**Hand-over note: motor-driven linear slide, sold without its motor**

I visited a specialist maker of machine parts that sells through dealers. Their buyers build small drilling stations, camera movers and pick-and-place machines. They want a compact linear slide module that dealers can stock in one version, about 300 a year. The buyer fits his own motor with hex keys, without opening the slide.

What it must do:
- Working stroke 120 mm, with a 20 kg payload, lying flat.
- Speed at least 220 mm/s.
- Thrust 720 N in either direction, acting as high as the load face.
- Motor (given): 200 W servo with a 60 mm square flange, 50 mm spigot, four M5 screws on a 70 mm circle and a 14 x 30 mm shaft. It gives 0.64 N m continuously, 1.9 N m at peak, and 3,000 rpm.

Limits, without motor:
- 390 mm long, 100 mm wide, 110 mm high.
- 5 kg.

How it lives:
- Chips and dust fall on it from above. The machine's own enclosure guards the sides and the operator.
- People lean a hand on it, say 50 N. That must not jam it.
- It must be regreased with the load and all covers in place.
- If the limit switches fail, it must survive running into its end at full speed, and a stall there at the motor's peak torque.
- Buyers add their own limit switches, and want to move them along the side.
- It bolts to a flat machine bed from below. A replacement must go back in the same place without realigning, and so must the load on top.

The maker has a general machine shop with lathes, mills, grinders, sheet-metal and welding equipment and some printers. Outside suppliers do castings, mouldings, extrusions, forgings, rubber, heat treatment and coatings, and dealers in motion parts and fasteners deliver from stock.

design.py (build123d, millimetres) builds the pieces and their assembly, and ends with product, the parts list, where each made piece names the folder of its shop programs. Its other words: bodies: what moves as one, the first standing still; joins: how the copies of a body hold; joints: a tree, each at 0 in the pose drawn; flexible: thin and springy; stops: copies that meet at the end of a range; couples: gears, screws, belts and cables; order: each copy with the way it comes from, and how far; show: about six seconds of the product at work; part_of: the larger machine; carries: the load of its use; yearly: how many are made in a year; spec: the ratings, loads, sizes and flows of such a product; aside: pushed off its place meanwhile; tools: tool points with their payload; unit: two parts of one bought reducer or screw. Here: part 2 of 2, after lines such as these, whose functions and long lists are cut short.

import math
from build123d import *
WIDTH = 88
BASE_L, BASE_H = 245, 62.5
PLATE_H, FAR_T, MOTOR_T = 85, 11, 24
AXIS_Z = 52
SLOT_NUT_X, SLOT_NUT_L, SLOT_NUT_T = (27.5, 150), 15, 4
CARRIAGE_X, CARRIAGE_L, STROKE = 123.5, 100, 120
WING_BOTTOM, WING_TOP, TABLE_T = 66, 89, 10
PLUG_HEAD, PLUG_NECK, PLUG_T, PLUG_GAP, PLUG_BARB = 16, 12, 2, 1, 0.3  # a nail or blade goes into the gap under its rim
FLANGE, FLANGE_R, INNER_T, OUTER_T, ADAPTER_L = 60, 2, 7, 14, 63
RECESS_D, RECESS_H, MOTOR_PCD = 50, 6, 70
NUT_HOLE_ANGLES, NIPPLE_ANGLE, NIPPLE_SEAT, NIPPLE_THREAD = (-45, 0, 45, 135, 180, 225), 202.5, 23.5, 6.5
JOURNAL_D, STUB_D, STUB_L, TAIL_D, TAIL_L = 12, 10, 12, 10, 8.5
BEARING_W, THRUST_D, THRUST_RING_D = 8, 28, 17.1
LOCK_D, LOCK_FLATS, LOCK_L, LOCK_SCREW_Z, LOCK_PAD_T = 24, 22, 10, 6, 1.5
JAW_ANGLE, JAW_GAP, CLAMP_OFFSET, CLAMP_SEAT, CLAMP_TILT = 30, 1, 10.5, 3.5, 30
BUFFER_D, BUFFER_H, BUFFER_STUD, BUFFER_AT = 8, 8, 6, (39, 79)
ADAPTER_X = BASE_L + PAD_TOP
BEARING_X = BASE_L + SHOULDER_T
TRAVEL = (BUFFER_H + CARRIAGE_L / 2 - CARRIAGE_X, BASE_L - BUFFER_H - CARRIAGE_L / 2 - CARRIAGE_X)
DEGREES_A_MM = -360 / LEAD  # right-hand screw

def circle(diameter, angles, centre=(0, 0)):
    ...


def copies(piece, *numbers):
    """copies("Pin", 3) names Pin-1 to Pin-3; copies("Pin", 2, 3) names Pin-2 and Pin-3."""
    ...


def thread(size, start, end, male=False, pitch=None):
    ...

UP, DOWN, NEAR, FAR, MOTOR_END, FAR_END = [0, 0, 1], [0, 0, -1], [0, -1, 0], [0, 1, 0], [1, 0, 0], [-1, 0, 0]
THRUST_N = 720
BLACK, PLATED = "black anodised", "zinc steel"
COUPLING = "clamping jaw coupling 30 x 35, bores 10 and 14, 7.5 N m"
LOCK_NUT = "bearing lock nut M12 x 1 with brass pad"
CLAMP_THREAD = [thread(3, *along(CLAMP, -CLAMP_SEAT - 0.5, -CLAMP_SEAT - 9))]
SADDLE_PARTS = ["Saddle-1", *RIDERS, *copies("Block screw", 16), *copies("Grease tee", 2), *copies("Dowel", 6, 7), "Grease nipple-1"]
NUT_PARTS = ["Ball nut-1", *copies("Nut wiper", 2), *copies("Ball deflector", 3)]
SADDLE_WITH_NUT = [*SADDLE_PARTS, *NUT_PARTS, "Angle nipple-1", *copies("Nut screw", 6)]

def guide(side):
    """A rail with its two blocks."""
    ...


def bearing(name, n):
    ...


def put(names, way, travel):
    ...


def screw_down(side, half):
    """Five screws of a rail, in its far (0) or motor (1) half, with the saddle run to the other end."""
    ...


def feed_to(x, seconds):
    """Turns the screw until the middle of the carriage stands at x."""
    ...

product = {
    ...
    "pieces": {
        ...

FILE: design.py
        "Lock nut": {"bought": LOCK_NUT, "material": "steel", "finish": "blackened steel", "grams": 21,
                     "threads": [thread(JOURNAL_D, (0, 0, 0), (0, 0, LOCK_L), pitch=1), thread(4, (0, LOCK_D / 2, LOCK_SCREW_Z), (0, JOURNAL_D / 2, LOCK_SCREW_Z))]},
        "Lock pad": {"bought": LOCK_NUT, "material": "brass", "finish": "brass", "grams": 0.1},
        "Screw hub": {"bought": COUPLING, "material": "aluminium", "finish": BLACK, "grams": 22, "threads": CLAMP_THREAD},
        "Motor hub": {"bought": COUPLING, "material": "aluminium", "finish": BLACK, "grams": 20, "threads": CLAMP_THREAD},
        "Spider": {"bought": COUPLING, "material": "TPU", "finish": "dark red plastic", "grams": 5},
        "Buffer": {"bought": "polyurethane buffer 8 x 8 with M3 x 6 stud", "material": "TPU", "finish": "#6c6a72 plastic", "grams": 1,
                   "threads": [thread(3, (0, 0, 0), (0, 0, -BUFFER_STUD), True)]},
        "Slot nut": {"bought": "sliding nut M4 for T-slot 6, 15 long", "material": "steel", "finish": PLATED, "grams": 4,
                     "threads": [thread(4, (0, 0, 0), (0, 0, -SLOT_NUT_T))]},
        "Grease plug": {"bought": "snap-in blanking plug with a lifting rim, for a 10 mm hole", "material": "LDPE", "finish": "black plastic", "grams": 0.5},
        "Dowel": {"bought": "ISO2338 4x10"},
        "Motor plate screw": {"bought": "ISO4762 M5x30", "finish": PLATED},
        "Far plate screw": {"bought": "ISO4762 M5x16", "finish": PLATED},
        "Adapter screw": {"bought": "ISO4762 M4x16", "finish": PLATED},
        "Table screw": {"bought": "ISO4762 M5x16", "finish": PLATED},
        "Nut screw": {"bought": "ISO4762 M5x20", "finish": "blackened steel"},
        "Rail screw": {"bought": "ISO4762 M3x10", "finish": "blackened steel"},
        "Clamp screw": {"bought": "ISO4762 M3x10", "finish": "blackened steel"},
        "Block screw": {"bought": "ISO4762 M3x8", "finish": "blackened steel"},
        "Cover screw": {"bought": "ISO7380 M4x10", "finish": PLATED},
        "Guard screw": {"bought": "ISO10642 M3x10", "finish": PLATED},
        "Hatch screw": {"bought": "ISO4762 M3x8", "finish": PLATED},
        "Retainer screw": {"bought": "ISO10642 M3x10", "finish": "blackened steel"},
        "Slot screw": {"bought": "ISO4026 M4x5", "finish": "blackened steel"},
        "Lock screw": {"bought": "ISO4026 M4x4", "finish": "blackened steel"},
    },
    "bodies": {
        "frame": ["Base-1"],
        "carriage": [*SADDLE_PARTS, "Table-1", *copies("Table screw", 4), *NUT_PARTS, "Angle nipple-1", *copies("Nut screw", 6)],
        "spindle": ["Ball screw-1", *copies("Thrust bearing inner ring", 2), "Far bearing inner ring-1", "Circlip-1", *copies("Spacer", 2),
                    "Lock nut-1", "Lock pad-1", "Lock screw-1", "Screw hub-1", "Spider-1", "Motor hub-1", *copies("Clamp screw", 2)],
    },
    "joins": [
        *[[pin, "Base-1", "press"] for pin in copies("Dowel", 4)],
        ["Dowel-5", "Motor plate-1", "press"],
        *[[pin, "Saddle-1", "press"] for pin in copies("Dowel", 6, 7) + copies("Grease tee", 2)],
        ["Stop pad-1", "Far plate-1", "press"],
        ["Stop pad-2", "Motor plate-1", "press"],
        ["Grease plug-1", "Far plate-1", "snap"],
        ["Screw hub-1", "Ball screw-1", "clamp"],
    ],
    "joints": [
        {"name": "slide", "type": "slide", "on": "frame", "moves": "carriage", "at": [CARRIAGE_X, 0, AXIS_Z], "axis": MOTOR_END, "range": list(TRAVEL)},
        {"name": "screw", "type": "hinge", "on": "frame", "moves": "spindle", "at": [BEARING_X + BEARING_W, 0, AXIS_Z], "axis": MOTOR_END,
         "range": [DEGREES_A_MM * end for end in reversed(TRAVEL)]},
    ],
    "stops": [
        {"joint": "slide", "at": TRAVEL[0], "between": ["Saddle-1", "Stop pad-1"]},
        {"joint": "slide", "at": TRAVEL[1], "between": ["Saddle-1", "Stop pad-2"]},
    ],
    "couples": [{"follows": "slide", "drive": "screw", "ratio": 1 / DEGREES_A_MM, "between": ["Ball nut-1", "Ball screw-1"], "unit": True}],
    # The axis is sold bare: motor, brake, encoder, limit switches, their dog and their cables are the customer's,
    # as is the guard over the open sides and the gaps that close between carriage and end plates.
    "part_of": "automation machine, whose builder fits the motor",
    "tools": [{"on": "Table-1", "at": [CARRIAGE_X, 0, WING_TOP + TABLE_T], "payload_kg": 20}],
    "carries": [{"on": ["Table-1"], "newtons": 200}],
    # The screws of rails, blocks, nut and retainer, and the buffer's stud, go in with threadlocker
    "order": [
        {"put": ["Base-1"]},
        put(copies("Dowel", 2), MOTOR_END, 15),
        put(copies("Dowel", 3, 4), FAR_END, 15),
        # The blocks go on in the open, on their rails, against the rib and the tees; the saddle then holds the far rail parallel to the near one.
        {"group": "saddle", "steps": [
            {"put": ["Saddle-1"]},
            put(copies("Grease tee", 2), DOWN, 15),  # pressed with a slotted punch, which squares their flats to the rib
            put(copies("Dowel", 6, 7), UP, 15),  # pressed with the anvil under each wing, before the guides go on
            put(["Grease nipple-1"], FAR, 20),
            put(guide(1), DOWN, 20),
            put(guide(2), DOWN, 20),
            put(copies("Block screw", 16), UP, 75),
        ]},
        put(["@saddle"], UP, 70),
        screw_down(1, 0),
        screw_down(1, 1),
        screw_down(2, 1),
        screw_down(2, 0),
        {"group": "motor end", "steps": [
            {"put": ["Motor plate-1"]},
            put(bearing("Thrust", 1), MOTOR_END, 30),
            put(bearing("Thrust", 2), MOTOR_END, 30),
            put(["Retainer-1"], MOTOR_END, 20),
            put(copies("Retainer screw", 4), MOTOR_END, 20),
            put(["Dowel-5"], MOTOR_END, 15),
            put(["Stop pad-2"], FAR_END, 15),
        ]},
        put(["@motor end"], MOTOR_END, 65),
        put(copies("Motor plate screw", 4), MOTOR_END, 45),
        {"group": "ball screw", "steps": [
            {"put": ["Ball screw-1", *NUT_PARTS]},
            put(["Angle nipple-1"], [0, *circle(2, [180 - NIPPLE_ANGLE])[0]], 15),
            put(["Spacer-1"], MOTOR_END, 60),
        ]},
        put(["@ball screw"], FAR_END, 310),
        put(["Spacer-2"], MOTOR_END, 35),
        put(["Lock nut-1", "Lock pad-1"], MOTOR_END, 30),
        put(["Lock screw-1"], UP, 30),
        put(copies("Nut screw", 6), FAR_END, 110),  # tightened with the carriage run to the motor end, where the bearings centre the nut
        put(["Slot nut-2"], FAR_END, 170),
        put(["Slot nut-1"], FAR_END, 50),
        put(copies("Slot screw", 2), NEAR, 15),
        put(bearing("Far", 1), FAR_END, 20),
        put(["Circlip-1"], FAR_END, 10),
        {"group": "far end", "steps": [{"put": ["Far plate-1"]}, put(["Buffer-1"], MOTOR_END, 15), put(["Stop pad-1"], MOTOR_END, 15)]},
        put(["@far end"], FAR_END, 30),
        # These are tightened with the carriage run to the far end of its stroke, where the nut centres the far bearing; the screw must then turn evenly from end to end.
        {**put(copies("Far plate screw", 4), FAR_END, 30), "aside": {name: [(BASE_L - STROKE) / 2 - CARRIAGE_X, 0, 0] for name in SADDLE_WITH_NUT}},
        put(["Screw hub-1", "Spider-1", "Motor hub-1"], MOTOR_END, 20),
        put(["Clamp screw-1"], [0, *circle(2, [90 + CLAMP_TILT])[0]], 25),
        put(["Clamp screw-2"], [0, *circle(2, [90 - CLAMP_TILT])[0]], 25),  # left slack; the customer tightens it through the slot
        put(["Adapter-1"], MOTOR_END, 55),
        # These screws are stood in their holes from the side, and driven straight through the motor holes.
        {"put": copies("Adapter screw", 2), "path": [[18, 0, 0], [0, -25, 0]]},
        {"put": copies("Adapter screw", 3, 4), "path": [[18, 0, 0], [0, 25, 0]]},
        put(["Hatch-1"], UP, 20),  # the customer takes it off to tighten the coupling
        put(copies("Hatch screw", 2), UP, 20),
        put(["Grease plug-1"], FAR_END, 15),
        # The guards slide in over the walls of the base, under the saddle's wings.
        put(["Chip guard-1"], NEAR, 25),
        put(["Chip guard-2"], FAR, 25),
        put(copies("Guard screw", 4), UP, 30),
        put(["Cover-1"], UP, 25),
        put(copies("Cover screw", 4), UP, 20),
        put(["Table-1"], UP, 20),
        put(copies("Table screw", 4), UP, 30),
    ],
    "show": [
        feed_to((BASE_L + STROKE) / 2, 1.2),
        feed_to((BASE_L - STROKE) / 2, 1.8),
        feed_to((BASE_L + STROKE) / 2, 1.8),
        feed_to(CARRIAGE_X, 1.2),
    ],
    "spec": {
        "size": [PLUG_T + FAR_T + ADAPTER_X + ADAPTER_L, WIDTH, WING_TOP + TABLE_T],
        "grams": 4200,
        "mates": [["Adapter-1", f"PCD {MOTOR_PCD}"]],
        # A 200 W servo gives 0.64 N m for good, which is 695 N after friction; 720 N takes 0.66 of its 1.9 N m peak.
        "work": [{"drive": "screw", "by": "motor", "out": "slide", "travel": STROKE, "newtons": THRUST_N, "rated": 640}],
        "loads": [{"on": "Table-1", "newtons": THRUST_N, "way": way, "at": [CARRIAGE_X, 0, WING_TOP + TABLE_T]} for way in (MOTOR_END, FAR_END)]
        + [{"joint": "screw", "newton_metres": 1.9}],
    },
}
